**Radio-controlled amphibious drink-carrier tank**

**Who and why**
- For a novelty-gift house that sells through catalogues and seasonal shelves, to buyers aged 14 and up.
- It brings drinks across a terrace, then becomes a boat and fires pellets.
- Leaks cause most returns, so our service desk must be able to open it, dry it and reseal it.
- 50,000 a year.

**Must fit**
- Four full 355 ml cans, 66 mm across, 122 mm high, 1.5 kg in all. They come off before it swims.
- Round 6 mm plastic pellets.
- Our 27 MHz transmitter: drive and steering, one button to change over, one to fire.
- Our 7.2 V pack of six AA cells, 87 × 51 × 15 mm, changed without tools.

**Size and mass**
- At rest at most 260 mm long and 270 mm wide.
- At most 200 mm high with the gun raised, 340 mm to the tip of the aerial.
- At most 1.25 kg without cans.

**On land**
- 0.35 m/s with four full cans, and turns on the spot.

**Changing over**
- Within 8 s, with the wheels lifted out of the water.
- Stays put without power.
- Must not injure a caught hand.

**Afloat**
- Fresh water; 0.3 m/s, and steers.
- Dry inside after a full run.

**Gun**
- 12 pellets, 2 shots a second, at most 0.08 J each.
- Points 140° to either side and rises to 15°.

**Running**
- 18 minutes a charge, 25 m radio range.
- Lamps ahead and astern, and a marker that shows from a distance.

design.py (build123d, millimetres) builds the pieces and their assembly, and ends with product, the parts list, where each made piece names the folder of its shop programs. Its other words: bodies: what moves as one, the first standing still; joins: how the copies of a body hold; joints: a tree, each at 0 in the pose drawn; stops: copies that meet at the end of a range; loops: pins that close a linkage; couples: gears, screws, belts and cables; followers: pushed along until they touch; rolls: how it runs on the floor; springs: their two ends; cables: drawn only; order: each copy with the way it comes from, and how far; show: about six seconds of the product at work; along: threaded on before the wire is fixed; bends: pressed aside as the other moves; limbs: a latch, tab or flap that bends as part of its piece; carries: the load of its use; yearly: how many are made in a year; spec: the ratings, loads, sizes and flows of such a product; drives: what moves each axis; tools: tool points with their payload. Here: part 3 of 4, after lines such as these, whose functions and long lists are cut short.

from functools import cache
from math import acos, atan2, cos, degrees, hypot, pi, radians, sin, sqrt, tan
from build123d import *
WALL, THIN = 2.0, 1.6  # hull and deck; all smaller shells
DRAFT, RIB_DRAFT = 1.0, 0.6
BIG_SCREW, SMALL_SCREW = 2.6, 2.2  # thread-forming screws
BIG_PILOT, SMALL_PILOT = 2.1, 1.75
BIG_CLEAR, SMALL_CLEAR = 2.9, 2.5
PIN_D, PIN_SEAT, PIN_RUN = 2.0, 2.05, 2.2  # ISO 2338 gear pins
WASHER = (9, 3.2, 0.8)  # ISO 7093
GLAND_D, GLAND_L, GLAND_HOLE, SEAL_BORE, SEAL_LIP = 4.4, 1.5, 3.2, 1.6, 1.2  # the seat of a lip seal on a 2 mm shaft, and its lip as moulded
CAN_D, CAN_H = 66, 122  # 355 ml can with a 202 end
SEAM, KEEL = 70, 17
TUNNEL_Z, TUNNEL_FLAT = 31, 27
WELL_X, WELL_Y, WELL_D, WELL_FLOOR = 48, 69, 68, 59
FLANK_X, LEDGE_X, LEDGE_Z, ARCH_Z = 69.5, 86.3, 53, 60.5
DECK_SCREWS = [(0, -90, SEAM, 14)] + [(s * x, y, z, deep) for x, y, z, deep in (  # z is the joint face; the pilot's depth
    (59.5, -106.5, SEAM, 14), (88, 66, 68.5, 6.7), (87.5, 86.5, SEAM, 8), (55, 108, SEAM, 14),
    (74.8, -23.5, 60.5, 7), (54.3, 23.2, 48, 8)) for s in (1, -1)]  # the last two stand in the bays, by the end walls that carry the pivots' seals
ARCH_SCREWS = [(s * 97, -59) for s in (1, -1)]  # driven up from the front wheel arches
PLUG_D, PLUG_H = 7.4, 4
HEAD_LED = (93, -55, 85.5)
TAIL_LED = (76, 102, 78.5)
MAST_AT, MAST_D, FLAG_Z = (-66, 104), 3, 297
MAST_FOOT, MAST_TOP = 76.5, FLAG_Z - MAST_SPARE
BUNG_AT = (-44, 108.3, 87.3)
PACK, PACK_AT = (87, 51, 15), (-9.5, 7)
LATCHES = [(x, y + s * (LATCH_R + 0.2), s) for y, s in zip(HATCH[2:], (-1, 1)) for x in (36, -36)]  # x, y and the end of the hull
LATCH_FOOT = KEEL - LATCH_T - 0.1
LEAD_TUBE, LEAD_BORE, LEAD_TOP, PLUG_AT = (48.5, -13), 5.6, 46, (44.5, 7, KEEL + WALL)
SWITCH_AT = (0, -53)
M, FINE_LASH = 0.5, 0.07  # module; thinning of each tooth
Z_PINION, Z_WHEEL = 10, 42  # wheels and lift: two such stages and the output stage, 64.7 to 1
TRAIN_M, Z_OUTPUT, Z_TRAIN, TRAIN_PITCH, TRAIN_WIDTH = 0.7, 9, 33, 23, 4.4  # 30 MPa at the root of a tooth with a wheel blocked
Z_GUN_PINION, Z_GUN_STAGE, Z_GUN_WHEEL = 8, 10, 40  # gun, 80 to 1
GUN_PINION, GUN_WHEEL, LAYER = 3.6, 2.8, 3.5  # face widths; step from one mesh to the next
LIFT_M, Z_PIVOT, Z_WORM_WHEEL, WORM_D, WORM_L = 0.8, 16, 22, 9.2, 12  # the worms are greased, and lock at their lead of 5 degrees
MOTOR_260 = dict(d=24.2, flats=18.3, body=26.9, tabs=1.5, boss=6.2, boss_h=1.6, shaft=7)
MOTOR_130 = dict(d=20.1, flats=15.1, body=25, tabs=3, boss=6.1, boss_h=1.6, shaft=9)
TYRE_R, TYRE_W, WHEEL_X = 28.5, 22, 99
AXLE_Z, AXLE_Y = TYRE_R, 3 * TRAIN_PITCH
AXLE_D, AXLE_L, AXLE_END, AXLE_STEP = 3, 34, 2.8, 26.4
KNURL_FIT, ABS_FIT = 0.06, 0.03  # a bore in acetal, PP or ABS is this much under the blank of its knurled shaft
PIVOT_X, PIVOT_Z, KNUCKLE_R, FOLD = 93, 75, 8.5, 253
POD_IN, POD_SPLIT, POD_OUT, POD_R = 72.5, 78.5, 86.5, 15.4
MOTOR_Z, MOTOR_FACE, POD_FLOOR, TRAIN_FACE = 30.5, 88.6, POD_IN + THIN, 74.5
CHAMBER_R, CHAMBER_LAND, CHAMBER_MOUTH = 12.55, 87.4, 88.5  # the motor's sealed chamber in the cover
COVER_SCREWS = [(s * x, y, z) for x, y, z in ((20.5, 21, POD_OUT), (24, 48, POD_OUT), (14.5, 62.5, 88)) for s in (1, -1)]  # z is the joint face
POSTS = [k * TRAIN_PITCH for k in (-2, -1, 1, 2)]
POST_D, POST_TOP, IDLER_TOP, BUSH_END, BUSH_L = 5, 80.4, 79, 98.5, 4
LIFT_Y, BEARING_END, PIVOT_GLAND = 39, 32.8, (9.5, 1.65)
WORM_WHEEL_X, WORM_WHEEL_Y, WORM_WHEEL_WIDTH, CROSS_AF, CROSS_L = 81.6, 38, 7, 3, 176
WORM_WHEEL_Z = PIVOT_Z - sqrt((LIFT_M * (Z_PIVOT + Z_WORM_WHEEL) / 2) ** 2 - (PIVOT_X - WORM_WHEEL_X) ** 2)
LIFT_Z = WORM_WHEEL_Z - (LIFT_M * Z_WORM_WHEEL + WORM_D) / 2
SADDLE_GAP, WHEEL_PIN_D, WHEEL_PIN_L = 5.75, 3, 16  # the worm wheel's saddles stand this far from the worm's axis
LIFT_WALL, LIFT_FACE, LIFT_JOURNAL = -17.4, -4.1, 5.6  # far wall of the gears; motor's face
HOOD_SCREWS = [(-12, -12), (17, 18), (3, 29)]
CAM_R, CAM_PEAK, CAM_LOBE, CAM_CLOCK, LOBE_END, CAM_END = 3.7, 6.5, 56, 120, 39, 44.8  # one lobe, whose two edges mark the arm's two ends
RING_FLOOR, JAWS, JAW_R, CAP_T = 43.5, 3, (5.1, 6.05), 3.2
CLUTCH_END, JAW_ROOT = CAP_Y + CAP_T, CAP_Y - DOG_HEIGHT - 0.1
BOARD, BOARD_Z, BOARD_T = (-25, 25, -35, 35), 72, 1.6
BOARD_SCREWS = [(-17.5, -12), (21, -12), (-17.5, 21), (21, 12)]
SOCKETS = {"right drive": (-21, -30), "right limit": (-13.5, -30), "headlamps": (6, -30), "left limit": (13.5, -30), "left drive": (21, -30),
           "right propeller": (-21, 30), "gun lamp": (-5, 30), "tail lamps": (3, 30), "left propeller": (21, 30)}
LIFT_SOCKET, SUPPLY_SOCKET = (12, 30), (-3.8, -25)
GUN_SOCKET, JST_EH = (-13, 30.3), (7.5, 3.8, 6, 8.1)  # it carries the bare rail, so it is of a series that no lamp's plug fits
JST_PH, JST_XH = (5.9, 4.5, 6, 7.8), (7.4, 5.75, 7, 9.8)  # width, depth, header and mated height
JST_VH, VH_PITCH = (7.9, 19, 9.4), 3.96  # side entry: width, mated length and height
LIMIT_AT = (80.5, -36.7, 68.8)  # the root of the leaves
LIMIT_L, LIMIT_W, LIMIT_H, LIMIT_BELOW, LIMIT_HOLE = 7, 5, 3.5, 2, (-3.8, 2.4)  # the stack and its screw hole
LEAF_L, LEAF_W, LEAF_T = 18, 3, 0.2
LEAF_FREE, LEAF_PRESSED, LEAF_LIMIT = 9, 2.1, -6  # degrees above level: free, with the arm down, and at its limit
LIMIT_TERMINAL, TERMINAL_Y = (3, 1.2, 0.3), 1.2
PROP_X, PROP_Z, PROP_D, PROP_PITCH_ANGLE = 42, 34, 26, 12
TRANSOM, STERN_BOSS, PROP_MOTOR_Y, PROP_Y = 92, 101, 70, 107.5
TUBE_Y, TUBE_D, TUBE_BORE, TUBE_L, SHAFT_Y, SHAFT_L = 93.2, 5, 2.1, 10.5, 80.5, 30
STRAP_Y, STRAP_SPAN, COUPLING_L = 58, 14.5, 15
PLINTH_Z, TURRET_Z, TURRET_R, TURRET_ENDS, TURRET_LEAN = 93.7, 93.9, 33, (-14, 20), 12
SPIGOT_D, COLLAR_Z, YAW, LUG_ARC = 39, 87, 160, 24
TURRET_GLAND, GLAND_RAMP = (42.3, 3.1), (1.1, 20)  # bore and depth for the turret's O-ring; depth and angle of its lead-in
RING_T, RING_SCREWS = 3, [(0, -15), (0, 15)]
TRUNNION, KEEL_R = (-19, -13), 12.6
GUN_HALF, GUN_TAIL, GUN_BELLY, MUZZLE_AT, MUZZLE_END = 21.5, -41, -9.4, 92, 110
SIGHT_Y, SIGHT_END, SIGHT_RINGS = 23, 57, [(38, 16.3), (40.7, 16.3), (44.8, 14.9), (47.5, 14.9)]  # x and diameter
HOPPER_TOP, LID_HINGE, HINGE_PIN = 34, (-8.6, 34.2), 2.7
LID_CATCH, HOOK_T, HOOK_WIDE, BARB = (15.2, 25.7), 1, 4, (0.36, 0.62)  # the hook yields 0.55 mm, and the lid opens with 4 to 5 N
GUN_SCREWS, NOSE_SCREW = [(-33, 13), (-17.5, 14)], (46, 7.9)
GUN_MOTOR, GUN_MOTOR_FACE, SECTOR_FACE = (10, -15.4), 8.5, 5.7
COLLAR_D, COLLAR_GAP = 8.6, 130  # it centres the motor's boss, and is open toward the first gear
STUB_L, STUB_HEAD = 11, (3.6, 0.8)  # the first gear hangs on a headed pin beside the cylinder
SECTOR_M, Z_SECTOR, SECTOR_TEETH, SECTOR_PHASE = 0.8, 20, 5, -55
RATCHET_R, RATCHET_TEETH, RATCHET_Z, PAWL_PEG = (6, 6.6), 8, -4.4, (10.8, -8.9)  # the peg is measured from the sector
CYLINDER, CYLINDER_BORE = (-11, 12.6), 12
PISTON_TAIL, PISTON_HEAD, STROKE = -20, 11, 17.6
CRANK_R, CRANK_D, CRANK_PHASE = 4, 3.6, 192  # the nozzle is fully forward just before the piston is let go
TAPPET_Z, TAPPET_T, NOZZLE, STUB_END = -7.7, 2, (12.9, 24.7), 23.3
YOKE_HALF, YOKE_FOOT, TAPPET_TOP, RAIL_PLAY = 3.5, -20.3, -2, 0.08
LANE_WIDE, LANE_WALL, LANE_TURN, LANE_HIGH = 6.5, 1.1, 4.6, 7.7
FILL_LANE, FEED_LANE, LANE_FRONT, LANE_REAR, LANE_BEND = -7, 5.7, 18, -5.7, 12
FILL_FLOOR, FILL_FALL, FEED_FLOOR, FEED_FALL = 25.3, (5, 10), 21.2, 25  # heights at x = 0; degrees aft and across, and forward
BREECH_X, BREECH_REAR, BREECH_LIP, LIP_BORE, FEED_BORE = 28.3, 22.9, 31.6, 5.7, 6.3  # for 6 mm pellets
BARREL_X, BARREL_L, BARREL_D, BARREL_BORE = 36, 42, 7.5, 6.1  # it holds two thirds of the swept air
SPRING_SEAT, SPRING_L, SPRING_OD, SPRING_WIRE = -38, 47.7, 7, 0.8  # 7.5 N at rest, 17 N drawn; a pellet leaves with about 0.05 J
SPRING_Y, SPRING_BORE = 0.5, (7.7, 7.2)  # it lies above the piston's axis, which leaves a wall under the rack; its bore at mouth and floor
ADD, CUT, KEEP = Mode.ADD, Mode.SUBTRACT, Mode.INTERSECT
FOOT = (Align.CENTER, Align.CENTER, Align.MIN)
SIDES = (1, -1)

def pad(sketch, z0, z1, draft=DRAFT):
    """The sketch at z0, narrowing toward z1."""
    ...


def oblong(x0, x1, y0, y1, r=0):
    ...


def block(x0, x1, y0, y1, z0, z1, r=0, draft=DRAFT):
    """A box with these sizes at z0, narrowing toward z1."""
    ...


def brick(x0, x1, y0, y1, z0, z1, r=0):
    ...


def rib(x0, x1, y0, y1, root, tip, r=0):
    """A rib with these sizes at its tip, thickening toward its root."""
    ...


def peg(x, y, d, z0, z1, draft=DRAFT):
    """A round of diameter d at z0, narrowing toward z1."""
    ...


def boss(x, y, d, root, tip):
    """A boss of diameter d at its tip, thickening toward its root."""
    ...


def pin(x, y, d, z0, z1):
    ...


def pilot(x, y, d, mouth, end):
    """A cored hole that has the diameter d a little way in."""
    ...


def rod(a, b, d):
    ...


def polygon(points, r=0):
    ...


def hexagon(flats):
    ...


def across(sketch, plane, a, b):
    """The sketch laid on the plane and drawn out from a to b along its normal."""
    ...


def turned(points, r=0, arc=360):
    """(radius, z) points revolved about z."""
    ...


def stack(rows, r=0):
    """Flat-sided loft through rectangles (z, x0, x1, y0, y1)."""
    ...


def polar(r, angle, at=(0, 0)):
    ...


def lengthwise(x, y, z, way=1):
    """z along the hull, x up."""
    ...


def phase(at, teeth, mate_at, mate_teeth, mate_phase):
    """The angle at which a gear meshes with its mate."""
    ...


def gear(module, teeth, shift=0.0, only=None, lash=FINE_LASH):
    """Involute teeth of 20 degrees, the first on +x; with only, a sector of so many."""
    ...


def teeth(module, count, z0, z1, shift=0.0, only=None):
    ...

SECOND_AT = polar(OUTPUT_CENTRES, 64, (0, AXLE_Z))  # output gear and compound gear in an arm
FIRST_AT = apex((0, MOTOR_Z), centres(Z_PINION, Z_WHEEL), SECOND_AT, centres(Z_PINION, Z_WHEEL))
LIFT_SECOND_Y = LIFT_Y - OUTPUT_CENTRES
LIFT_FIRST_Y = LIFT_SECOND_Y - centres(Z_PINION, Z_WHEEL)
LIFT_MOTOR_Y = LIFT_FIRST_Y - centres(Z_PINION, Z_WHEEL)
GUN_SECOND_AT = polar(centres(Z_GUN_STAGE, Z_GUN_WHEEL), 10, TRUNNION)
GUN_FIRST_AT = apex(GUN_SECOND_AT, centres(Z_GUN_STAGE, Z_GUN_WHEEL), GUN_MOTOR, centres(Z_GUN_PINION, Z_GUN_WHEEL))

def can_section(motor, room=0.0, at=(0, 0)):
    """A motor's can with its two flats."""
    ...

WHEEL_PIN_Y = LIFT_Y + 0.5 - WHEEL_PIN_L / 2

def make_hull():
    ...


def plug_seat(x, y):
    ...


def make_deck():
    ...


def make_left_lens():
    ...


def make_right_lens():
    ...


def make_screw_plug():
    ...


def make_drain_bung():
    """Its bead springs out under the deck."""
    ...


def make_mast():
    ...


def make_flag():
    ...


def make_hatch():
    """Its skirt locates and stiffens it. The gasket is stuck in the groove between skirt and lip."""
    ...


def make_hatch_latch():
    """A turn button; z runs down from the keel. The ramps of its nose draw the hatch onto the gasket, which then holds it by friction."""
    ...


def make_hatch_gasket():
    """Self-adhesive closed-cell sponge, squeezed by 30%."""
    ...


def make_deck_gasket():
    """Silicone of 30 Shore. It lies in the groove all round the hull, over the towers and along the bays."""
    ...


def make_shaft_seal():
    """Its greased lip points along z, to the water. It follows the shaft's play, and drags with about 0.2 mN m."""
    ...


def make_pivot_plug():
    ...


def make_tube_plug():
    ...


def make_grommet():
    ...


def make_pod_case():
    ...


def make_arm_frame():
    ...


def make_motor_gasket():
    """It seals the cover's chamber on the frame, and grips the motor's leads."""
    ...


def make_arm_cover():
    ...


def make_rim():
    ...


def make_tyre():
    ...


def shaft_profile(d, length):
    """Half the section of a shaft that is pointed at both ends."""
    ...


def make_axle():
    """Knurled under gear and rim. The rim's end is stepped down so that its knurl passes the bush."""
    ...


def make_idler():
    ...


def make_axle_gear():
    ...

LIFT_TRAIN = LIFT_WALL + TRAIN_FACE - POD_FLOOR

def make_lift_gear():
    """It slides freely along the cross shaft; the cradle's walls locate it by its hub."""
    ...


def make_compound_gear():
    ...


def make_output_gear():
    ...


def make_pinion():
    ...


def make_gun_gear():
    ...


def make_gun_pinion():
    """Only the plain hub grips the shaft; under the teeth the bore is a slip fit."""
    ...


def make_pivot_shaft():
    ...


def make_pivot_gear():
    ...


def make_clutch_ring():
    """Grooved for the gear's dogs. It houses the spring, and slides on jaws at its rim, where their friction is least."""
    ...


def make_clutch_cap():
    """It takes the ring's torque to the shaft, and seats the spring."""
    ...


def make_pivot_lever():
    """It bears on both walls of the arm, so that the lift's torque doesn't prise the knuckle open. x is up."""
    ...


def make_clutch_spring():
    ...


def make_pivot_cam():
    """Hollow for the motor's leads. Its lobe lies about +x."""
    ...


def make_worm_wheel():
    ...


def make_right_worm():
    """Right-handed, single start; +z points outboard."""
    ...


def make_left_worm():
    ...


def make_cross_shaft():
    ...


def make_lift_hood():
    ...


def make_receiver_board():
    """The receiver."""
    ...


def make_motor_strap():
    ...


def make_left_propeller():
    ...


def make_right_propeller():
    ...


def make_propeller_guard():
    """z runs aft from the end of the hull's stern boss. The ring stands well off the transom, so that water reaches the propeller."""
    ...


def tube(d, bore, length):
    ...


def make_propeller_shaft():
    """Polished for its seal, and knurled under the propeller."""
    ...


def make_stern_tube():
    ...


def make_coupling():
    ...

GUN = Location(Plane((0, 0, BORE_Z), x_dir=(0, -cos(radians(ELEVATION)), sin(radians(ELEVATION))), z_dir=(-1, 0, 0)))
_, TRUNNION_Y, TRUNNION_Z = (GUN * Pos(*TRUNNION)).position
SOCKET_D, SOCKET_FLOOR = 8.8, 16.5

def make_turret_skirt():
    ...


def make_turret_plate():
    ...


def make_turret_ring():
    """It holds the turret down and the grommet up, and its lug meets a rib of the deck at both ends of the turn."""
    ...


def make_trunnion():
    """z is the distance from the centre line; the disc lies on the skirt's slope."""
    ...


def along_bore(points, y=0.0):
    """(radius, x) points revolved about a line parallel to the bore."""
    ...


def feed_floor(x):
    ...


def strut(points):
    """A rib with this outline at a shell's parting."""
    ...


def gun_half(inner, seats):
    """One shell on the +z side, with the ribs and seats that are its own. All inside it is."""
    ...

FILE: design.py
@cache
def make_right_gun_shell():
    top = SECTOR_FACE + GUN_PINION + GUN_WHEEL
    pins = ((TRUNNION, 3.9, PIN_SEAT, SECTOR_FACE + GUN_WHEEL + 0.2, 11.4), (GUN_SECOND_AT, 3.9, PIN_SEAT, top + 0.1, 18.6),
            (GUN_FIRST_AT, 5, PIN_D - ABS_FIT, top + LAYER + 0.1, 20.1))
    inner = [boss(*at, d, 30, z) for at, d, _, z, _ in pins] + [boss(x, y, 4.4, 30, -2) for x, y in (*GUN_SCREWS, NOSE_SCREW)]
    gap = degrees(atan2(GUN_FIRST_AT[1] - GUN_MOTOR[1], GUN_FIRST_AT[0] - GUN_MOTOR[0]))
    opening = polygon([GUN_MOTOR, *[polar(8, gap + k * COLLAR_GAP / 2, GUN_MOTOR) for k in (-1, 0, 1)]])
    collar = boss(*GUN_MOTOR, COLLAR_D, 30, GUN_MOTOR_FACE + 0.05).cut(peg(*GUN_MOTOR, MOTOR_130["boss"] + 0.07, GUN_MOTOR_FACE, 30, RIB_DRAFT), pad(opening, GUN_MOTOR_FACE, 30, RIB_DRAFT))
    inner += [collar, rib(-11, -9.4, -25, -22.6, 30, -2), rib(0, 1.3, 24, 33, 30, LANE_WIDE / 2 + LANE_WALL - FILL_LANE + 0.2)]  # these keep motor, pawl and hopper in place
    seats = [pin(*at, bore, z - 1, end) for at, _, bore, z, end in pins] + [pilot(x, y, SMALL_PILOT, -0.1, 10) for x, y in GUN_SCREWS]
    mouth = block(-4.6, LANE_FRONT + 0.1, 31.8, 40, -1, LANE_WIDE / 2 - FILL_LANE, draft=RIB_DRAFT)
    with BuildPart() as shell:
        add(gun_half(inner, [*seats, mouth, pilot(*NOSE_SCREW, SMALL_PILOT, -0.1, 5.5)]))
        add(brick(-10.95, -9.45, -23.85, -22.65, 0, RATCHET_Z + 2.15))
    return shell.part


@cache
def make_left_gun_shell():
    x, y = GUN_MOTOR
    tail, way = MOTOR_130["body"] - GUN_MOTOR_FACE, TAPPET_T + 0.15 - TAPPET_Z
    pawl, screws = (TRUNNION[0] + PAWL_PEG[0], TRUNNION[1] + PAWL_PEG[1]), (*GUN_SCREWS, NOSE_SCREW)
    inner = [boss(*TRUNNION, 4, 30, way), boss(*GUN_SECOND_AT, 4, 30, -2), *[boss(*at, 7.4, 30, -2) for at in screws],
             rib(pawl[0] - 1.3, pawl[0] + 1.3, -25, pawl[1] + 1.3, 30, -RATCHET_Z), pin(*pawl, 2, 2.2, 5),
             rib(-9.6, -8.3, -1.2, 9, 30, -2), rib(-9.55, -8.35, -7.2, 0, 30, way),  # cylinder saddle, stepped for the tappet
             *[rib(x - 11.6, x + 13, y + s * 4.2, y + s * 5.6, 30, 2) for s in SIDES], rib(x - 0.7, x + 0.7, y - 9, y + 12, 30, way)]
    # the rails between which the tappet's tail slides
    top, foot, reach = TAPPET_TOP + RAIL_PLAY, YOKE_FOOT - RAIL_PLAY, CRANK_R + YOKE_HALF
    inner += [rib(TRUNNION[0] + CRANK_R - 0.5, -8.4, top, top + 1.3, 30, -TAPPET_Z), rib(TRUNNION[0] - reach - 2, TRUNNION[0] + reach, foot - 1.3, foot, 30, -TAPPET_Z)]
    # the roof of the hopper's lane, its side stop, and the lid's catch, whose sloping back leads the hook in
    roof, (catch_x, catch_y) = [(v, feed_floor(v) + LANE_HIGH) for v in (-3.8, BREECH_X + LANE_WIDE / 2 + LANE_WALL)], LID_CATCH
    inner += [strut([*roof, *[(u, v + 1.4) for u, v in roof[::-1]]]), rib(0, 1.3, 22, 30, 30, LANE_WIDE / 2 + LANE_WALL + FEED_LANE + 0.2),
              strut([(catch_x + 0.07, catch_y + 0.03), (catch_x + 1.5, catch_y + 0.03), (LANE_FRONT + 1.5, 33), (LANE_FRONT + 0.1, 33)])]
    seats = [pin(*TRUNNION, PIN_SEAT, 1, 12.9), rod((-11, 0, 0), (-7, 0, 0), CYLINDER_BORE + 2.9), brick(-11, -7, 6, 12, -1, 1.05),
             pad(can_section(MOTOR_130, 0.22, GUN_MOTOR), 0, tail, RIB_DRAFT), block(x - 8, x + 8, y - 3.4, y + 3.4, 0, GUN_HALF - THIN, draft=RIB_DRAFT),
             *[s for at in screws for s in (pin(*at, SMALL_CLEAR, -1, 5), boss(*at, 4.7, 32, THIN))], block(catch_x - 1.8, LANE_FRONT, 32.1, 40, -1, HOOK_WIDE + 0.7),
             block(LANE_REAR, LANE_BEND + 4, 17.6, 19.8, -1, LANE_WIDE / 2 + LANE_WALL + FEED_LANE + 0.4)]  # the hook's window, and room for the hopper at the waist
    with BuildPart() as shell:
        add(gun_half(inner, seats))
        add(peg(*GUN_SECOND_AT, 4.05, 0, 0.3 - SECTOR_FACE, RIB_DRAFT))
        add(peg(*GUN_SECOND_AT, PIN_SEAT + 0.1, -5.5, 1.6, RIB_DRAFT), mode=CUT)
        mirror(about=Plane.XY, mode=Mode.REPLACE)
    return shell.part


SLOT_FOOT, SLOT_HEAD = (8.25, 9.4), (8.7, 13.6)  # radius and z where the blast slots leave the outer and the inner cone


def make_muzzle():
    """z runs along the bore from the end of the shroud."""
    end = MUZZLE_END - MUZZLE_AT
    with BuildPart() as muzzle:
        add(turned([(0, 0.2), (7, 0.2), (7.15, 7), SLOT_FOOT, (10.4, end - 4), (10.9, end - 3.6), (11, end - 0.6), (10.4, end), (0, end)]))
        add(turned([(0, 0), (5.68, 0), (5.6, 6.4), (3.6, 6.4), (3.6, 7.9), (5.6, 8), SLOT_HEAD, (9.1, end - 3.6), (9.2, end), (0, end)]), mode=CUT)
        add([Rot(0, 0, 10 + 90 * k) * turned([(5, SLOT_FOOT[1]), (12, SLOT_FOOT[1]), (12, SLOT_HEAD[1]), (5, SLOT_HEAD[1])], arc=70) for k in range(4)], mode=CUT)
    return muzzle.part


def make_sight_lens():
    with BuildPart() as lens:
        with BuildSketch(Plane.XZ):
            with BuildLine():
                Polyline((2.7, 2.6), (2.8, 0), (5.1, 0), (5.1, 1.3), (4, 1.3), (4, 3.4))
                TangentArc((0, 5.7), (4, 3.4), tangent=(1, 0))
                Line((0, 5.7), (0, 4.3))
                TangentArc((0, 4.3), (2.7, 2.6), tangent=(1, 0))
            make_face()
        revolve(axis=Axis.Z)
    return lens.part


HOOK_X, HOOK_Z = (a - b for a, b in zip(LID_CATCH, LID_HINGE))
HOOK_Y = (0.2, 0.2 + HOOK_WIDE)


def make_hopper_lid():
    """x runs forward from the hinge and z is up."""
    low, (out, down) = HOPPER_TOP - LID_HINGE[1], BARB
    hook = polygon([(HOOK_X - HOOK_T - 0.12, low), (HOOK_X - HOOK_T, HOOK_Z - 1.5), (HOOK_X - 0.3, HOOK_Z - 1.5), (HOOK_X + out, HOOK_Z - down), (HOOK_X, HOOK_Z), (HOOK_X, low)])
    with BuildPart() as lid:
        add(brick(3.2, 27, -11.3, 11.3, low, low + 1.5, 1))
        add([block(-2.5, 4.4, -4.4, 4.4, low, 2.5), rod((0, -6.5, 0), (0, 6.5, 0), HINGE_PIN)])  # knuckle, whose heel stops the open lid
        add(brick(26, 28.6, -4, 4, low, low + 1.1))  # nail grip
        add(across(hook, Plane.XZ, -HOOK_Y[0], -HOOK_Y[1]))
    return lid.part


def lane_plan(wall=0.0):
    """The hopper's lane from above, or with a wall, its outline."""
    half = LANE_WIDE / 2 + wall
    with BuildSketch() as plan:
        with BuildLine():
            FilletPolyline((LANE_FRONT - LANE_WIDE / 2, FILL_LANE), (LANE_REAR, FILL_LANE), (LANE_REAR, FEED_LANE), (LANE_BEND, FEED_LANE), (BREECH_X, 0), radius=LANE_TURN)
            offset(amount=half)
        make_face()
    return plan.sketch


def over_floors(fill, feed, lap=0.0):
    """All that lies at least so high over the floor of the filling lane, and of the feeding lane, which laps the step between them."""
    aft, side = (tan(radians(a)) for a in FILL_FALL)
    filling = lambda step: brick(-15, LANE_FRONT + 1.4, -15, -2.3, 0, 40) + brick(-15, 2, -15, step, 0, 40)
    return [filling(-0.3).split(Plane((0, 0, FILL_FLOOR + fill), z_dir=(-aft, side, 1))),
            (brick(-15, 40, -15, 15, 0, 40) - filling(-0.3 - lap)).split(Plane((0, 0, FEED_FLOOR + feed), z_dir=(tan(radians(FEED_FALL)), 0, 1)))]


HOPPER_RIM, HOPPER_FOOT = 31.2, 8.6


def make_hopper():
    """It holds 14 pellets in single file; z is up from the bore."""
    outline, lane = (pad(lane_plan(wall + 0.15), HOPPER_RIM, HOPPER_FOOT, RIB_DRAFT) for wall in (LANE_WALL, 0))
    with BuildPart() as hopper:
        add([outline & room for room in over_floors(-1.2, -1.3, LANE_WALL)])
        add(peg(BREECH_X, 0, 8.45, 10, 5.5, RIB_DRAFT))  # spout
        add([lane & room for room in over_floors(0, 0)], mode=CUT)
        add([over_floors(0, LANE_HIGH - 0.25)[1], peg(BREECH_X, 0, LANE_WIDE + 0.06, 18, 5, RIB_DRAFT)], mode=CUT)
    return hopper.part


def make_breech():
    """A rubber tee. The nozzle pushes a pellet from under the feed into the lip, and seals there; z is up from the bore."""
    rear, lip, seat = (x - BREECH_X for x in (BREECH_REAR, BREECH_LIP, BARREL_X))
    along = lambda a, b, d: rod((a, 0, 0), (b, 0, 0), d)
    with BuildPart() as breech:
        add([along(rear, seat + 6, 11), peg(0, 0, 10.6, 0, 8.5)])
        add([along(rear - 1, lip, FEED_BORE + 0.1), along(2, seat + 1, LIP_BORE), along(seat, seat + 7, BARREL_D - 0.3), pin(0, 0, FEED_BORE, 0, 10), pin(0, 0, 8.2, 5.5, 10)], mode=CUT)
    return breech.part


def make_barrel():
    return tube(BARREL_D, BARREL_BORE, BARREL_L)


def cylinder_bore():
    mouth, r = CYLINDER[0], CYLINDER_BORE / 2
    return turned([(0, -40), (r + 0.25, -40), (r + 0.25, mouth), (r + 0.1, mouth + 0.6), (r - 0.1, PISTON_HEAD), (1.25, PISTON_HEAD), (1.12, STUB_END), (0, STUB_END)])


def make_cylinder():
    """z runs along the bore and y is up. The nozzle slides on its stub, and the shells hold its T-shaped fin."""
    x0, x1 = CYLINDER
    r = CYLINDER_BORE / 2
    with BuildPart() as cylinder:
        add(turned([(0, x0), (r + 1.4, x0), (r + 1.18, x1 - 0.1), (2.02, x1), (2.02, STUB_END), (0, STUB_END)]))
        add([brick(-0.9, 0.9, r + 0.6, 11, x0, x1 - 0.1), brick(-2.8, 2.8, 9.8, 12, x0, x1 - 0.1)])
        add(cylinder_bore(), mode=CUT)
    return cylinder.part


def nozzle_bore():
    return along_bore([(0, -60), (2.1, -60), (2.1, STUB_END + 0.4), (1.7, STUB_END + 0.8), (1.7, NOZZLE[1]), (0, NOZZLE[1])])


def make_tappet():
    """In the gun's frame, drawn right back. The sector's crank works in the upright slot; the level one only clears the sector's pin."""
    (x, y), (rear, tip) = (TRUNNION[0] - CRANK_R, TRUNNION[1]), NOZZLE
    with BuildPart() as tappet:
        with BuildSketch(Plane.XY.offset(TAPPET_Z)):
            Polygon((x - YOKE_HALF, y + 4), (x + YOKE_HALF, y + 2.7), (x + 7, -7.6), (10, -7.6), (rear + 1.7, -3.1), (rear + 1.7, 3.1), (10, 3.1), (5, TAPPET_TOP), (x - 1, TAPPET_TOP), align=None)
            add(oblong(x - YOKE_HALF, x + YOKE_HALF, YOKE_FOOT, y + 5, 1))
            with Locations((x, y)):
                SlotCenterToCenter(2 * CRANK_R, 5.4)
                SlotCenterToCenter(2 * CRANK_R, CRANK_D + 0.2, rotation=90, mode=CUT)
                SlotCenterToCenter(2 * CRANK_R, PIN_D + 0.6, mode=CUT)
            fillet(vertices().sort_by_distance((x, y, 0))[:4], 0.4)
        extrude(amount=-TAPPET_T)
        add(stack([(TAPPET_Z, rear - 0.1, rear + 1.7, -3.1, 3.1), (0, rear, rear + 1.8, -3, 3)]))
        add(along_bore([(0, rear), (3, rear), (3, tip - 0.8), (2.7, tip), (0, tip)]))
        add(nozzle_bore(), mode=CUT)
    return tappet.part


def spring_bore():
    mouth, floor = SPRING_BORE
    return Solid.make_cone(mouth / 2, floor / 2, SPRING_SEAT + SPRING_L - PISTON_TAIL, Plane((PISTON_TAIL, SPRING_Y, 0), z_dir=(1, 0, 0)))


def make_piston():
    """In the gun's frame. The rack's second tooth is left out so that the sector can enter."""
    r, pitch = CYLINDER_BORE / 2 - 0.3, pi * SECTOR_M
    line = TRUNNION[1] + SECTOR_M * Z_SECTOR / 2
    crests = [TRUNNION[0] + 1.3 + k * pitch for k in range(SECTOR_TEETH + 1) if k != 1]
    half = lambda y: pitch / 4 - 0.1 + (y - line) * tan(radians(20))
    with BuildPart() as piston:
        add(along_bore([(0, PISTON_TAIL), (r, PISTON_TAIL), (r, PISTON_HEAD - 3.2), (4.75, PISTON_HEAD - 3.2), (4.75, PISTON_HEAD - 1.2), (r, PISTON_HEAD - 1.2),
                        (r, PISTON_HEAD - 0.4), (r - 0.4, PISTON_HEAD), (0, PISTON_HEAD)]))
        add(brick(PISTON_TAIL, PISTON_TAIL + 7, r - 0.5, 8.2, -1, 1))  # fin between the rails
        root, tip = line + 1.25 * SECTOR_M, -r - 0.1
        gaps = [(PISTON_TAIL - 3, crests[0]), *zip(crests[:-2], crests[1:-1]), (crests[-2], crests[-1])]
        add([pad(polygon([(a + half(root), root), (a + half(tip), tip), (b - half(tip), tip), (b - half(root), root)]), -7, 7, 0) for a, b in gaps], mode=CUT)
        add(spring_bore(), mode=CUT)
    return piston.part


CRANK_AT = polar(CRANK_R, CRANK_PHASE - SECTOR_PHASE)
CRANK_WEB, CRANK_END = TAPPET_Z + 0.15, TAPPET_Z - TAPPET_T + 0.1


@cache
def make_sector_gear():
    """Wheel, sector, ratchet and the tappet's crank in one."""
    with BuildPart() as sector:
        add([pad(gear(SECTOR_M, Z_SECTOR, only=SECTOR_TEETH), SECTOR_FACE, -2.1, RIB_DRAFT), teeth(M, Z_GUN_WHEEL, SECTOR_FACE, SECTOR_FACE + GUN_WHEEL)])
        with BuildSketch(Plane.XY.offset(RATCHET_Z)):
            Polygon(*[polar(r, 3 - SECTOR_PHASE + k * 360 / RATCHET_TEETH) for k in range(RATCHET_TEETH) for r in RATCHET_R], align=None)
        extrude(amount=-2.1 - RATCHET_Z)
        with BuildSketch(Plane.XY.offset(RATCHET_Z)):
            Circle(2.3)
            SlotCenterPoint([v / 2 for v in CRANK_AT], CRANK_AT, CRANK_D + 0.3)
        extrude(amount=CRANK_WEB - RATCHET_Z, taper=RIB_DRAFT)
        add(pin(*CRANK_AT, CRANK_D, CRANK_WEB, CRANK_END))
        add(peg(0, 0, 9.4, 9, -2.4) - peg(0, 0, 5, -3, 10), mode=CUT)
        add(boss(0, 0, PIN_RUN - 0.08, 10, CRANK_WEB - 0.1), mode=CUT)
    return sector.part


def make_pawl():
    """A leaf that presses on the ratchet and keeps the sector from running back; its foot bears on the keel. The origin is the sector's axis."""
    (x, y), leaf = PAWL_PEG, 0.82
    tip, root, foot = RATCHET_R[0] - 0.15, RATCHET_R[1] + 0.3, THIN + 0.1 - KEEL_R
    with BuildPart() as pawl:
        with BuildSketch():
            Polygon((root, foot), (x + 2.1, foot), (x + 2.1, y + 2.1), (x - 2.1, y + 2.1), (x - 2.1, foot + 1.4), (root + leaf, foot + 1.4),
                    (tip + leaf, 0), (tip, 0), (root, foot + 1.4), align=None)
            with Locations(PAWL_PEG):
                Circle(1.08, mode=CUT)
        extrude(amount=2)
    return pawl.part


def stub_profile():
    d, high = STUB_HEAD
    return [(0, -high), (d / 2, -high), (d / 2, 0), (PIN_D / 2, 0), *shaft_profile(PIN_D, STUB_L)[3:]]


def make_stub_pin():
    """Knurled where the right shell holds it."""
    with BuildPart() as stub:
        add(turned(stub_profile()))
    return stub.part


def make_spring_guide():
    """z runs forward from the spring's seat; the collar at its root centres the end coils."""
    collar = SPRING_OD / 2 - SPRING_WIRE - 0.15
    with BuildPart() as guide:
        add(turned([(0, -2.9), (2, -2.9), (2, -1.3), (4.2, -1.3), (4.2, 0), (collar, 0), (collar - 0.05, 2), (2, 4), (1.8, 17), (1.2, 18), (0, 18)]))
        add(peg(0, 0, 1.8, -2.9, 6), mode=CUT)
    return guide.part


def make_piston_spring():
    return tube(SPRING_OD, SPRING_OD - 2 * SPRING_WIRE, SPRING_L)


# ---- Bought parts but for the can
def make_motor(size):
    """The can's front lies on z = 0 and the shaft points to +z."""
    with BuildPart() as motor:
        extrude(can_section(size), 5 - size["body"])
        fillet(motor.faces().sort_by(Axis.Z)[-1].edges(), 0.8)
        add(pad(can_section(size, -0.4), -size["body"], 5 - size["body"], 0))  # end cap
        add([pin(0, 0, size["boss"], 0, size["boss_h"]), pin(0, 0, size["boss"] - 1, -size["body"] - size["tabs"] / 2, -size["body"])])
        add([brick(s * size["d"] / 3 - 0.2, s * size["d"] / 3 + 0.2, -1, 1, -size["body"] - size["tabs"], -size["body"]) for s in SIDES])  # terminals
        add(pin(0, 0, 2.04, -size["body"] + 1, 4), mode=CUT)
    return motor.part


def make_motor_shaft(size):
    with BuildPart() as shaft:
        add(pin(0, 0, 2, -size["body"] + 1.1, size["shaft"]))
        chamfer(shaft.edges().group_by(Axis.Z)[-1], 0.2)
    return shaft.part


def make_screw(d, length):
    r, head = d / 2, 0.95 * d
    with BuildPart() as screw:
        add(turned([(0, -length), (0.1 * d, -length), (r, 0.8 * d - length), (r, 0), (head, 0), (head, 0.48 * d), (0.64 * d, 0.83 * d), (0, 0.83 * d)]))
        add([Rot(0, 0, a) * brick(-r, r, -0.25, 0.25, 0.4 * d, d) for a in (0, 90)], mode=CUT)
    return screw.part


def make_pin(d, length):
    with BuildPart() as dowel:
        add(turned(shaft_profile(d, length)))
    return dowel.part


def make_o_ring(bore, cord):
    with BuildPart() as ring:
        Torus((bore + cord) / 2, cord / 2)
    return ring.part


def make_bush():
    return tube(6, AXLE_D + 0.05, BUSH_L)


def make_led():
    with BuildPart() as led:
        Cylinder(1.5, 5.2, align=FOOT)
        fillet(led.edges().group_by(Axis.Z)[-1], 1.45)
        Cylinder(1.9, 1, align=FOOT)
        add([brick(s * 1, s * 1.5, -0.25, 0.25, -4, 0) for s in SIDES])
    return led.part


def make_main_switch():
    """The panel's outer face is z = 0."""
    with BuildPart() as switch:
        add([brick(-6.5, 6.5, -4, 4, -12, -WALL), pin(0, 0, 6, -WALL, 4.5), rod((0, 0, 3.5), (2, 0, 11.5), 2.4)])
        add([brick(x - 0.4, x + 0.4, -1, 1, -16, -12) for x in (-2.4, 2.4)])
    return switch.part


def make_switch_nut():
    with BuildPart() as nut:
        extrude(hexagon(10), 3.2)
        Hole(3)
    return nut.part


def make_limit_case():
    """The stack of a leaf switch. The origin is the root of its leaves, which point to +x."""
    with BuildPart() as case:
        add(brick(-LIMIT_L, 0, -LIMIT_W / 2, LIMIT_W / 2, -LIMIT_BELOW, LIMIT_H - LIMIT_BELOW, 0.4))
        add([pin(LIMIT_HOLE[0], 0, LIMIT_HOLE[1], -5, 5), rod((0, -LEAF_W / 2 - 0.1, 0), (0, LEAF_W / 2 + 0.1, 0), 1.1)], mode=CUT)
    return case.part


def make_limit_lever():
    """Both leaves, closed on their contact."""
    with BuildPart() as leaves:
        add([rod((0, -LEAF_W / 2, 0), (0, LEAF_W / 2, 0), 1), brick(0, LEAF_L, -LEAF_W / 2, LEAF_W / 2, -LEAF_T / 2, LEAF_T / 2)])
        add([brick(1, 9, -LEAF_W / 2, LEAF_W / 2, -1, LEAF_T - 1), *[pin(x, 0, 1.4, -0.9, 0) for x in (1.7, 8)]])
    return leaves.part


def make_limit_terminals():
    """One tag for each leaf."""
    with BuildPart() as tabs:
        with Locations(*[(-LIMIT_L - LIMIT_TERMINAL[0] / 2, s * TERMINAL_Y, 0) for s in SIDES]):
            Box(*LIMIT_TERMINAL)
    return tabs.part


def make_connector(width, depth, header, mated):
    """A two-pole JST header with its keyed plug in it."""
    x, y = width / 2, depth / 2
    with BuildPart() as connector:
        add([brick(-x, x, -y, y, 0, header), brick(0.45 - x, x - 0.45, 0.55 - y, y - 0.75, header, mated), brick(-0.6, 0.6, y - 0.75, y, header, mated)])
    return connector.part


def make_supply_connector():
    """A side-entry JST VH header with its keyed plug in it; the origin is between its pins, and the leads leave toward -y."""
    width, length, high = JST_VH
    x = width / 2
    with BuildPart() as connector:
        add([brick(-x, x, -5, 1, 0, high - 1), brick(-x, x, 1 - length, -5, 0.4, high - 2), brick(-2, 2, -15, -4, high - 2, high)])
    return connector.part


def make_battery_plug():
    with BuildPart() as plug:
        add(brick(-5.1, 5.1, -10, 10, 0, 5.2))
        chamfer(plug.edges().filter_by(Axis.Y).group_by(Axis.X)[0], 1.5)  # its key
    return plug.part


def make_battery():
    """Six AA cells side by side in shrink sleeve."""
    x, y, z = PACK
    with BuildPart() as pack:
        with BuildSketch(Plane.XZ):
            with Locations((0, z / 2)):
                SlotOverall(x, z)
        extrude(amount=y / 2, both=True)
    return pack.part


def make_can():
    r = CAN_D / 2
    with BuildPart() as can:
        with BuildSketch(Plane.XZ):
            with BuildLine():
                Polyline((0, 9), (12, 7.5), (22, 2), (23, 0), (25, 0), (26.5, 3), (31.5, 6.5), (r, 10), (r, CAN_H - 18))
                ThreePointArc((r, CAN_H - 18), (31.2, CAN_H - 12), (26.3, CAN_H - 4.5))
                Polyline((26.3, CAN_H - 4.5), (26.2, CAN_H - 2.8), (27, CAN_H - 2.6), (27, CAN_H), (25.7, CAN_H), (24.6, CAN_H - 6), (23.4, CAN_H - 6), (23, CAN_H - 4), (0, CAN_H - 3.6), (0, 9))
            make_face()
        revolve(axis=Axis.Z)
        add(brick(-6.5, 6.5, -19, 6, CAN_H - 4.2, CAN_H - 2.6, 5.5) - brick(-4.5, 4.5, -17, -8.5, CAN_H - 5, CAN_H, 3.5))  # ring pull
        add(pin(0, 0, 3.5, CAN_H - 3, CAN_H - 2.1))
    return can.part


# ---- Places. Of each pair the left one comes first.
ARM = {s: Location(Plane((0, 0, 0), x_dir=(0, s, 0), z_dir=(s, 0, 0))) for s in SIDES}
OVER, FORWARD, UPRIGHT = Rot(180, 0, 0), Rot(0, 90, 0), Rot(-90, 0, 0)


def spot(at, z, angle=0.0):
    return Pos(*at, z) * Rot(0, 0, angle)


def astern(s, y):
    return Location(Plane((s * PROP_X, y, PROP_Z), x_dir=(1, 0, 0), z_dir=(0, 1, 0)))


def reduction(last, last_teeth, last_phase, places, heights, counts):
    """Second gear, first gear and motor pinion, each turned into mesh; counts are their pinions' teeth and those of the wheels."""
    *pinions, wheel = counts
    gears = []
    for at, z, count in zip(places, heights, pinions):
        last, last_teeth, last_phase = at, wheel, phase(at, count, last, last_teeth, last_phase)
        gears.append(spot(at, z, last_phase))
    return gears


def worm_wheel_phase(s):
    return phase((WORM_WHEEL_Z, s * WORM_WHEEL_X), Z_WORM_WHEEL, (PIVOT_Z, s * PIVOT_X), Z_PIVOT, 0)


WORM_PHASE = -(worm_wheel_phase(-1) - 180) * Z_WORM_WHEEL % 360
DRIVE_TEETH, GUN_TEETH = (Z_OUTPUT, Z_PINION, Z_PINION, Z_WHEEL), (Z_GUN_STAGE, Z_GUN_STAGE, Z_GUN_PINION, Z_GUN_WHEEL)
ARM_GEARS = reduction((0, AXLE_Z), Z_TRAIN, 0, (SECOND_AT, FIRST_AT, (0, MOTOR_Z)), [POD_FLOOR] * 3, DRIVE_TEETH)
LIFT_GEARS = reduction((LIFT_Y, LIFT_Z), Z_TRAIN, 90 - WORM_PHASE, [(y, LIFT_Z) for y in (LIFT_SECOND_Y, LIFT_FIRST_Y, LIFT_MOTOR_Y)], [LIFT_WALL] * 3, DRIVE_TEETH)
GUN_GEARS = reduction(TRUNNION, Z_GUN_WHEEL, SECTOR_PHASE, (GUN_SECOND_AT, GUN_FIRST_AT, GUN_MOTOR), [SECTOR_FACE + z for z in (0, LAYER, 2 * LAYER - 0.1)], GUN_TEETH)
GEAR_SETS = [(ARM[1], ARM_GEARS), (ARM[-1], ARM_GEARS), (ARM[1], LIFT_GEARS), (GUN, GUN_GEARS)]  # left, right, lift, gun
BIG_MOTORS = [*[ARM[s] * Pos(0, MOTOR_Z, MOTOR_FACE) * OVER for s in SIDES], ARM[1] * Pos(LIFT_MOTOR_Y, LIFT_Z, LIFT_FACE) * OVER]
SHAFT_SEALS = [*[place * Pos(0, 0, MOTOR_260["boss_h"]) for place in BIG_MOTORS[:2]], *[astern(s, TUBE_Y - GLAND_L) for s in SIDES]]  # wheel motors, then propellers
AXLES = [ARM[s] * Pos(s * end * AXLE_Y, AXLE_Z, 0) for s in SIDES for end in (-1, 1)]  # front, then rear
IDLERS = [ARM[s] * spot((s * k * TRAIN_PITCH, AXLE_Z), TRAIN_FACE) for s in SIDES for k in range(-2, 3)]  # bow to stern
PIVOTS = [lengthwise(s * PIVOT_X, 0, PIVOT_Z) for s in SIDES]
LIMITS = [Pos(s * LIMIT_AT[0], *LIMIT_AT[1:]) * Rot(0, 0, 90 - 90 * s) for s in SIDES]
CAMS = [lengthwise(s * PIVOT_X, 0, PIVOT_Z, -1) * Rot(0, 0, -s * CAM_CLOCK) for s in SIDES]
LATCH_PLACES = [spot((x, y), KEEL, -90 * end) * OVER for x, y, end in LATCHES]
DECK_HEADS = [*[Pos(x, y, z + WALL) for x, y, z, _ in DECK_SCREWS], *[Pos(x, y, SEAM - WALL) * OVER for x, y in ARCH_SCREWS]]
DECK_PLUGS = [*[Pos(x, y, plug_seat(x, y)) for x, y, *_ in DECK_SCREWS], *[Pos(x, y, ARCH_Z + PLUG_H) * OVER for x, y in ARCH_SCREWS]]
TRUNNIONS = [Location(Plane((0, TRUNNION_Y, TRUNNION_Z), x_dir=(0, s, 0), z_dir=(s, 0, 0))) for s in SIDES]
HEAD_LEDS = [Location(Plane((s * HEAD_LED[0], *HEAD_LED[1:]), x_dir=(1, 0, 0), z_dir=(0, -1, 0))) * Pos(0, 0, 0.1) for s in SIDES]
TAIL_LEDS = [Pos(s * TAIL_LED[0], TAIL_LED[1], TAIL_LED[2] - 1) for s in SIDES]
SIGHT_LED = GUN * Pos(46.2, SIGHT_Y, 0) * FORWARD
MAIN_SWITCH = Pos(*SWITCH_AT, TUNNEL_Z) * OVER
LID = GUN * Pos(*LID_HINGE, 0) * UPRIGHT
RING_Z = COLLAR_Z - 0.2 - RING_T

TAPPET_DRAWN = CRANK_R * (1 + cos(radians(CRANK_PHASE)))

if __name__ == "__main__":
    big_screw, long_screw, short_screw, pod_screw = make_screw(BIG_SCREW, 8), make_screw(BIG_SCREW, 10), make_screw(SMALL_SCREW, 8), make_screw(SMALL_SCREW, 14)
    washer = tube(*WASHER)
    pins = {length: make_pin(PIN_D, length) for length in (14, 20, 24)}
    big_motor, big_rotor, small_motor, small_rotor = [make(size) for size in (MOTOR_260, MOTOR_130) for make in (make_motor, make_motor_shaft)]
    led, plug, connector, axle, bush = make_led(), make_screw_plug(), make_connector(*JST_PH), make_axle(), make_bush()
    assembly = Compound(children=[
        make_hull(),  # Hull-1
        make_deck(),  # Deck-1
        make_deck_gasket(),  # Deck gasket-1
        *[place * big_screw for place in DECK_HEADS],  # Deck screw
        *[place * plug for place in DECK_PLUGS],  # Screw plug
        make_left_lens(),  # Left lens-1
        make_right_lens(),  # Right lens-1
        *[place * led for place in HEAD_LEDS],  # White LED
        *[place * led for place in (*TAIL_LEDS, SIGHT_LED)],  # Red LED
        Pos(*BUNG_AT) * make_drain_bung(),  # Drain bung-1
        Pos(*MAST_AT, MAST_FOOT) * make_mast(),  # Mast-1
        Pos(*MAST_AT, FLAG_Z) * make_flag(),  # Flag-1
        Pos(0, 0, KEEL) * make_hatch(),  # Hatch-1
        Pos(0, 0, KEEL + WALL) * make_hatch_gasket(),  # Hatch gasket-1
        *[place * make_hatch_latch() for place in LATCH_PLACES],  # Hatch latch
        *[Pos(x, y, LATCH_FOOT) * OVER * washer for x, y, _ in LATCHES],  # Latch washer
        *[Pos(x, y, LATCH_FOOT - WASHER[2]) * OVER * big_screw for x, y, _ in LATCHES],  # Latch screw
        Pos(*LEAD_TUBE, LEAD_TOP) * OVER * make_tube_plug(),  # Tube plug-1
        Pos(*PACK_AT, KEEL + WALL) * make_battery(),  # Battery-1
        Pos(*PLUG_AT) * make_battery_plug(),  # Battery plug-1
        MAIN_SWITCH * make_main_switch(),  # Main switch-1
        MAIN_SWITCH * make_switch_nut(),  # Switch nut-1
        Pos(0, 0, BOARD_Z) * make_receiver_board(),  # Receiver board-1
        *[Pos(*at, BOARD_Z + BOARD_T) * connector for at in SOCKETS.values()],  # Connector
        Pos(*GUN_SOCKET, BOARD_Z + BOARD_T) * make_connector(*JST_EH),  # Gun connector-1
        Pos(*LIFT_SOCKET, BOARD_Z + BOARD_T) * make_connector(*JST_XH),  # Lift connector-1
        Pos(*SUPPLY_SOCKET, BOARD_Z + BOARD_T) * make_supply_connector(),  # Supply connector-1
        *[Pos(*at, BOARD_Z + BOARD_T) * short_screw for at in BOARD_SCREWS],  # Board screw
        *[ARM[s] * make_arm_frame() for s in SIDES],  # Arm frame
        *[ARM[s] * make_arm_cover() for s in SIDES],  # Arm cover
        *[ARM[s] * make_pod_case() for s in SIDES],  # Pod case
        *[ARM[s] * Pos(0, MOTOR_Z, CHAMBER_LAND) * make_motor_gasket() for s in SIDES],  # Motor gasket
        *[ARM[s] * Pos(x, y, z - THIN) * OVER * short_screw for s in SIDES for x, y, z in COVER_SCREWS],  # Cover screw
        *[ARM[s] * Pos(x, AXLE_Z, POD_IN) * OVER * pod_screw for s in SIDES for x in POSTS],  # Pod screw
        *[place * big_motor for place in BIG_MOTORS],  # Drive motor
        *[place * big_rotor for place in BIG_MOTORS],  # Drive rotor
        *[astern(s, PROP_MOTOR_Y) * small_motor for s in SIDES],  # Water motor
        *[astern(s, PROP_MOTOR_Y) * small_rotor for s in SIDES],  # Water rotor
        GUN * Pos(*GUN_MOTOR, GUN_MOTOR_FACE) * small_motor,  # Gun motor-1
        GUN * Pos(*GUN_MOTOR, GUN_MOTOR_FACE) * small_rotor,  # Gun rotor-1
        *[frame * gears[2] * make_pinion() for frame, gears in GEAR_SETS[:3]],  # Pinion
        *[frame * gears[1] * make_compound_gear() for frame, gears in GEAR_SETS[:3]],  # Compound gear
        *[frame * gears[0] * make_output_gear() for frame, gears in GEAR_SETS[:3]],  # Output gear
        *[frame * gears[k] * Pos(0, 0, -1.7) * pins[14] for frame, gears in GEAR_SETS[:3] for k in (1, 0)],  # Gear pin
        *[place * make_idler() for place in IDLERS],  # Idler
        *[place * Pos(0, 0, TRAIN_FACE) * make_axle_gear() for place in AXLES],  # Axle gear
        *[place * Pos(0, 0, POD_IN + 0.1) * axle for place in AXLES],  # Axle
        *[place * Pos(0, 0, BUSH_END - BUSH_L) * bush for place in AXLES],  # Bush
        *[place * spot((0, 0), WHEEL_X, 90) * make_rim() for place in AXLES],  # Rim
        *[place * Pos(0, 0, WHEEL_X) * make_tyre() for place in AXLES],  # Tyre
        *[place * make_pivot_shaft() for place in PIVOTS],  # Pivot shaft
        *[place * make_pivot_lever() for place in PIVOTS],  # Pivot lever
        *[place * make_pivot_gear() for place in PIVOTS],  # Pivot gear
        *[place * make_clutch_ring() for place in PIVOTS],  # Clutch ring
        *[place * Pos(0, 0, RING_FLOOR) * make_clutch_spring() for place in PIVOTS],  # Clutch spring
        *[place * make_clutch_cap() for place in PIVOTS],  # Clutch cap
        *[place * Pos(0, 0, CLUTCH_END) * washer for place in PIVOTS],  # Clutch washer
        *[place * Pos(0, 0, CLUTCH_END + WASHER[2]) * long_screw for place in PIVOTS],  # Clutch screw
        *[place * Pos(0, 0, -CAM_END) * make_pivot_plug() for place in PIVOTS],  # Pivot plug
        *[place * make_pivot_cam() for place in CAMS],  # Pivot cam
        *[lengthwise(s * PIVOT_X, end * (BEARING_END - PIVOT_GLAND[1] / 2), PIVOT_Z) * make_o_ring(7, 1.5) for s in SIDES for end in (-1, 1)],  # Pivot O-ring
        *[place * make_limit_case() for place in LIMITS],  # Limit switch
        *[place * make_limit_terminals() for place in LIMITS],  # Limit terminals
        *[place * Rot(0, -LEAF_PRESSED, 0) * make_limit_lever() for place in LIMITS],  # Limit lever
        *[place * Pos(LIMIT_HOLE[0], 0, LIMIT_H - LIMIT_BELOW) * short_screw for place in LIMITS],  # Limit screw
        *[lengthwise(s * WORM_WHEEL_X, WORM_WHEEL_Y, WORM_WHEEL_Z) * Rot(0, 0, worm_wheel_phase(s)) * make_worm_wheel() for s in SIDES],  # Worm wheel
        *[lengthwise(s * WORM_WHEEL_X, WHEEL_PIN_Y, WORM_WHEEL_Z) * make_pin(WHEEL_PIN_D, WHEEL_PIN_L) for s in SIDES],  # Wheel pin
        ARM[1] * spot((LIFT_Y, LIFT_Z), WORM_WHEEL_X, 90 - WORM_PHASE) * make_left_worm(),  # Left worm-1
        ARM[-1] * spot((-LIFT_Y, LIFT_Z), WORM_WHEEL_X, 90 + WORM_PHASE) * make_right_worm(),  # Right worm-1
        ARM[1] * spot((LIFT_Y, LIFT_Z), 0, 90 - WORM_PHASE) * make_cross_shaft(),  # Cross shaft-1
        ARM[1] * spot((LIFT_Y, LIFT_Z), LIFT_TRAIN, 90 - WORM_PHASE) * make_lift_gear(),  # Lift gear-1
        make_lift_hood(),  # Lift hood-1
        *[Pos(x, y, LIFT_Z + WALL) * big_screw for x, y in HOOD_SCREWS],  # Hood screw
        *[Pos(s * PROP_X, STRAP_Y, PROP_Z + MOTOR_130["flats"] / 2) * make_motor_strap() for s in SIDES],  # Motor strap
        *[Pos(s * PROP_X + k * STRAP_SPAN, STRAP_Y, PROP_Z + MOTOR_130["flats"] / 2 + WALL) * big_screw for s in SIDES for k in SIDES],  # Strap screw
        *[astern(s, PROP_MOTOR_Y + 4) * make_coupling() for s in SIDES],  # Coupling
        *[astern(s, SHAFT_Y) * make_propeller_shaft() for s in SIDES],  # Propeller shaft
        *[place * make_shaft_seal() for place in SHAFT_SEALS],  # Shaft seal
        *[astern(s, TUBE_Y) * make_stern_tube() for s in SIDES],  # Stern tube
        *[astern(s, STERN_BOSS) * make_propeller_guard() for s in SIDES],  # Propeller guard
        astern(1, PROP_Y) * make_left_propeller(),  # Left propeller-1
        astern(-1, PROP_Y) * make_right_propeller(),  # Right propeller-1
        make_turret_skirt(),  # Turret skirt-1
        make_turret_plate(),  # Turret plate-1
        Pos(0, 0, RING_Z) * make_turret_ring(),  # Turret ring-1
        *[Pos(x, y, RING_Z) * OVER * long_screw for x, y in RING_SCREWS],  # Ring screw
        Pos(0, 0, RING_Z + RING_T) * make_grommet(),  # Grommet-1
        Pos(0, 0, PLINTH_Z - TURRET_GLAND[1] + 1.2) * make_o_ring(SPIGOT_D, 2),  # Turret O-ring-1
        *[place * make_trunnion() for place in TRUNNIONS],  # Trunnion
        *[place * Pos(0, 0, SOCKET_FLOOR + 1.6) * make_o_ring(6.2, 1.5) for place in TRUNNIONS],  # Trunnion O-ring
        GUN * make_left_gun_shell(),  # Left gun shell-1
        GUN * make_right_gun_shell(),  # Right gun shell-1
        *[GUN * Pos(*at, -THIN) * OVER * short_screw for at in GUN_SCREWS],  # Gun screw
        GUN * Pos(*NOSE_SCREW, -THIN) * OVER * make_screw(SMALL_SCREW, 6.5),  # Nose screw-1
        GUN * Pos(MUZZLE_AT, 0, 0) * FORWARD * make_muzzle(),  # Muzzle-1
        GUN * Pos(53.7, SIGHT_Y, 0) * FORWARD * make_sight_lens(),  # Sight lens-1
        LID * make_hopper_lid(),  # Hopper lid-1
        GUN * UPRIGHT * make_hopper(),  # Hopper-1
        GUN * Pos(BREECH_X, 0, 0) * UPRIGHT * make_breech(),  # Breech-1
        GUN * Pos(BARREL_X, 0, 0) * FORWARD * make_barrel(),  # Barrel-1
        GUN * FORWARD * make_cylinder(),  # Cylinder-1
        GUN * Pos(TAPPET_DRAWN, 0, 0) * make_tappet(),  # Tappet-1
        GUN * make_piston(),  # Piston-1
        GUN * Pos(PISTON_HEAD - 2.2, 0, 0) * FORWARD * make_o_ring(9.5, 1.5),  # Piston O-ring-1
        GUN * Pos(SPRING_SEAT, SPRING_Y, 0) * FORWARD * make_piston_spring(),  # Piston spring-1
        GUN * Pos(SPRING_SEAT, SPRING_Y, 0) * FORWARD * make_spring_guide(),  # Spring guide-1
        GUN * spot(TRUNNION, 0, SECTOR_PHASE) * make_sector_gear(),  # Sector gear-1
        GUN * Pos(*TRUNNION, RATCHET_Z) * make_pawl(),  # Pawl-1
        GUN * GUN_GEARS[2] * make_gun_pinion(),  # Gun pinion-1
        *[GUN * GUN_GEARS[k] * make_gun_gear() for k in (1, 0)],  # Gun gear
        GUN * Pos(*TRUNNION, -12.8) * pins[24],  # Sector pin-1
        GUN * Pos(*GUN_SECOND_AT, -1.5) * pins[20],  # Gun pin-1
        GUN * Pos(*GUN_FIRST_AT, SECTOR_FACE + LAYER - 0.15) * make_stub_pin(),  # Stub pin-1
        spot((WELL_X, -WELL_Y), WELL_FLOOR) * make_can(),  # Drink can-1
    ])


# ---- The product
GREEN, BLACK, WHITE = "#454b40 plastic", "#262724 plastic", "white plastic"
POM = "acetal (POM)"
MADE = {
    ("ABS", GREEN): ("Hull", "Deck", "Hatch", "Arm frame", "Arm cover", "Pod case", "Turret skirt", "Turret plate", "Turret ring", "Trunnion",
                     "Left gun shell", "Right gun shell", "Hopper lid"),
    ("ABS", BLACK): ("Rim", "Muzzle", "Hopper", "Lift hood", "Motor strap", "Propeller guard"),
    (POM, WHITE): ("Pinion", "Gun pinion", "Compound gear", "Output gear", "Idler", "Axle gear", "Lift gear", "Clutch ring", "Pivot cam", "Left worm", "Right worm",
                   "Sector gear", "Pawl", "Cylinder", "Tappet", "Spring guide"),
    (POM, BLACK): ("Hatch latch",),
    ("PA6", WHITE): ("Gun gear", "Piston"),
    ("PA6-GF30", BLACK): ("Worm wheel", "Pivot gear", "Pivot shaft", "Pivot lever", "Clutch cap"),
    ("PP", BLACK): ("Mast", "Flag", "Left propeller", "Right propeller"),
    ("TPE", "black rubber"): ("Tyre", "Screw plug", "Drain bung", "Breech", "Pivot plug", "Tube plug", "Grommet", "Motor gasket"),
    ("PC", "#1c1c20 plastic"): ("Left lens", "Right lens"),
    ("PC", "#6b2020 plastic"): ("Sight lens",),
    ("silicone", "white rubber"): ("Coupling", "Deck gasket"),
    ("rubber NBR", "black rubber"): ("Shaft seal",),
    ("foam", "black rubber"): ("Hatch gasket",),
    ("spring steel", "steel"): ("Clutch spring",),
    ("stainless steel 304", "stainless steel"): ("Axle", "Cross shaft", "Propeller shaft", "Piston spring", "Stub pin"),
    ("brass C260", "brass"): ("Stern tube",),
    ("aluminium 6063-T6", "aluminium"): ("Barrel",),
    ("FR4", "green"): ("Receiver board",),
}
MOTORS = {
    "Drive": ("small brushed DC motor 260 with stainless shaft, knurled at its tip, suppressor and PTC, 7.2 V, 13000 rpm, stall 0.013 N m 2.5 A", 30, 1),
    "Water": ("small brushed DC motor 130 with suppressor and PTC, 7.2 V, 10500 rpm, stall 0.003 N m 0.6 A", 16, 0.8),
    "Gun": ("small brushed DC motor 130 with knurled shaft, suppressor and PTC, 7.2 V, 15000 rpm, stall 0.0043 N m 1.2 A", 16, 0.8),
}
LEAF_SWITCH = "leaf switch, normally open, two tags, 18 mm leaf, 0.5 A 16 V"
pieces = {name: {"folder": name.lower().replace(" ", "_"), "material": material, "finish": finish} for (material, finish), names in MADE.items() for name in names}
pieces["Pawl"]["flexible"] = True
pieces |= {f"{name} {part}": {"bought": motor, "material": "steel", "finish": finish, "grams": weight}
           for name, (motor, *grams) in MOTORS.items() for part, finish, weight in zip(("motor", "rotor"), ("zinc steel", "steel"), grams)}
# Screws and pins that get wet are stainless, which the standard names don't say
pieces |= {f"{name} screw": {"bought": "TAPPING 2.6x8"} for name in ("Deck", "Hood", "Strap", "Latch")}
pieces |= {f"{name} screw": {"bought": "TAPPING 2.6x10"} for name in ("Ring", "Clutch")}
pieces |= {f"{name} screw": {"bought": "TAPPING 2.2x8"} for name in ("Board", "Cover", "Gun", "Limit")}
# The O-rings are NBR: the piston's is 50 Shore and greased, and those of the trunnions are dry, so that they hold the gun.
pieces |= {name: {"bought": standard} for name, standard in {
    "Pod screw": "TAPPING 2.2x14", "Nose screw": "TAPPING 2.2x6.5",
    "Gear pin": "ISO2338 2x14", "Wheel pin": "ISO2338 3x16", "Gun pin": "ISO2338 2x20", "Sector pin": "ISO2338 2x24",
    "Pivot O-ring": "ORING 7x1.5", "Turret O-ring": "ORING 39x2", "Trunnion O-ring": "ORING 6.2x1.5",
    "Piston O-ring": "ORING 9.5x1.5"}.items()}
pieces |= {f"{name} washer": {"bought": "large or penny washer ISO7093 M3, 9 x 0.8, stainless", "material": "stainless steel 304", "finish": "stainless steel", "grams": 0.35}
           for name in ("Clutch", "Latch")}
pieces |= {
    "White LED": {"bought": "LED 3", "finish": "clear"},
    "Red LED": {"bought": "LED 3", "finish": "#6b2020 plastic"},
    "Bush": {"bought": "sintered bronze bush 3 x 6 x 4", "material": "sintered bronze", "finish": "bronze", "grams": 0.56},
    "Limit switch": {"bought": LEAF_SWITCH, "material": "pbt", "finish": "black plastic", "grams": 0.17},
    "Limit terminals": {"bought": LEAF_SWITCH, "material": "phosphor bronze", "finish": "silver-plated", "grams": 0.02},
    "Limit lever": {"bought": LEAF_SWITCH, "material": "phosphor bronze", "finish": "bronze", "grams": 0.17},
    "Main switch": {"bought": "sealed miniature toggle switch IP67, M6 bush with panel seal, on-off, 10 A 12 V", "material": "brass", "finish": "steel", "grams": 4,
                    "threads": [{"male": True, "d": 6, "pitch": 0.75, "from": [0, 0, -WALL], "to": [0, 0, 4.5]}]},
    "Switch nut": {"bought": "ISO4035 M6x0.75"},
    "Connector": {"bought": "JST PH 2-pole header with keyed plug, 2 A", "material": "PA6", "finish": WHITE, "grams": 0.25},
    "Gun connector": {"bought": "JST EH 2-pole header with keyed plug, 3 A", "material": "PA6", "finish": WHITE, "grams": 0.3},
    "Lift connector": {"bought": "JST XH 2-pole header with keyed plug, 3 A", "material": "PA6", "finish": WHITE, "grams": 0.45},
    "Supply connector": {"bought": "JST VH 2-pole side-entry header with keyed plug, 10 A", "material": "PA6", "finish": WHITE, "grams": 1.4},
    "Battery": {"bought": "NiCd battery pack 6 x AA, 7.2 V 700 mAh, with a resettable fuse in its sleeve", "material": "steel", "finish": "#2f7d3a plastic", "grams": 130},
    "Battery plug": {"bought": "keyed 2-pole battery plug and receptacle XT30, 15 A, 20 x 10 x 5 mated", "material": "PA6", "finish": "yellow plastic", "grams": 1.8},
    "Drink can": {"bought": "drink can 355 ml, full", "material": "aluminium", "finish": "aluminium", "grams": 370, "prop": True},
}


def copies(name, *numbers):
    return [f"{name}-{n}" for n in numbers]


def first(name, count):
    return copies(name, *range(1, count + 1))


def one(*names, n=1):
    return [f"{name}-{n}" for name in names]


def xyz(frame, *at):
    return [round(v, 3) for v in (frame * Pos(*at)).position]


def way(frame, *direction):
    return [round(a - b, 4) for a, b in zip((frame * Pos(*direction)).position, frame.position)]


X, Y, Z, DOWN = [1, 0, 0], [0, 1, 0], [0, 0, 1], [0, 0, -1]
RIGHT, AHEAD, ALONG_GUN = [-1, 0, 0], [0, -1, 0], way(GUN, 1, 0, 0)
HOOK_SWING = 6.5  # degrees that the lid's hook bends back
HANDS = ((1, "left", 1), (2, "right", -1))  # number of the copy, name, sign of x
bodies, joints, couples, joins = {"hull": []}, [], [], []
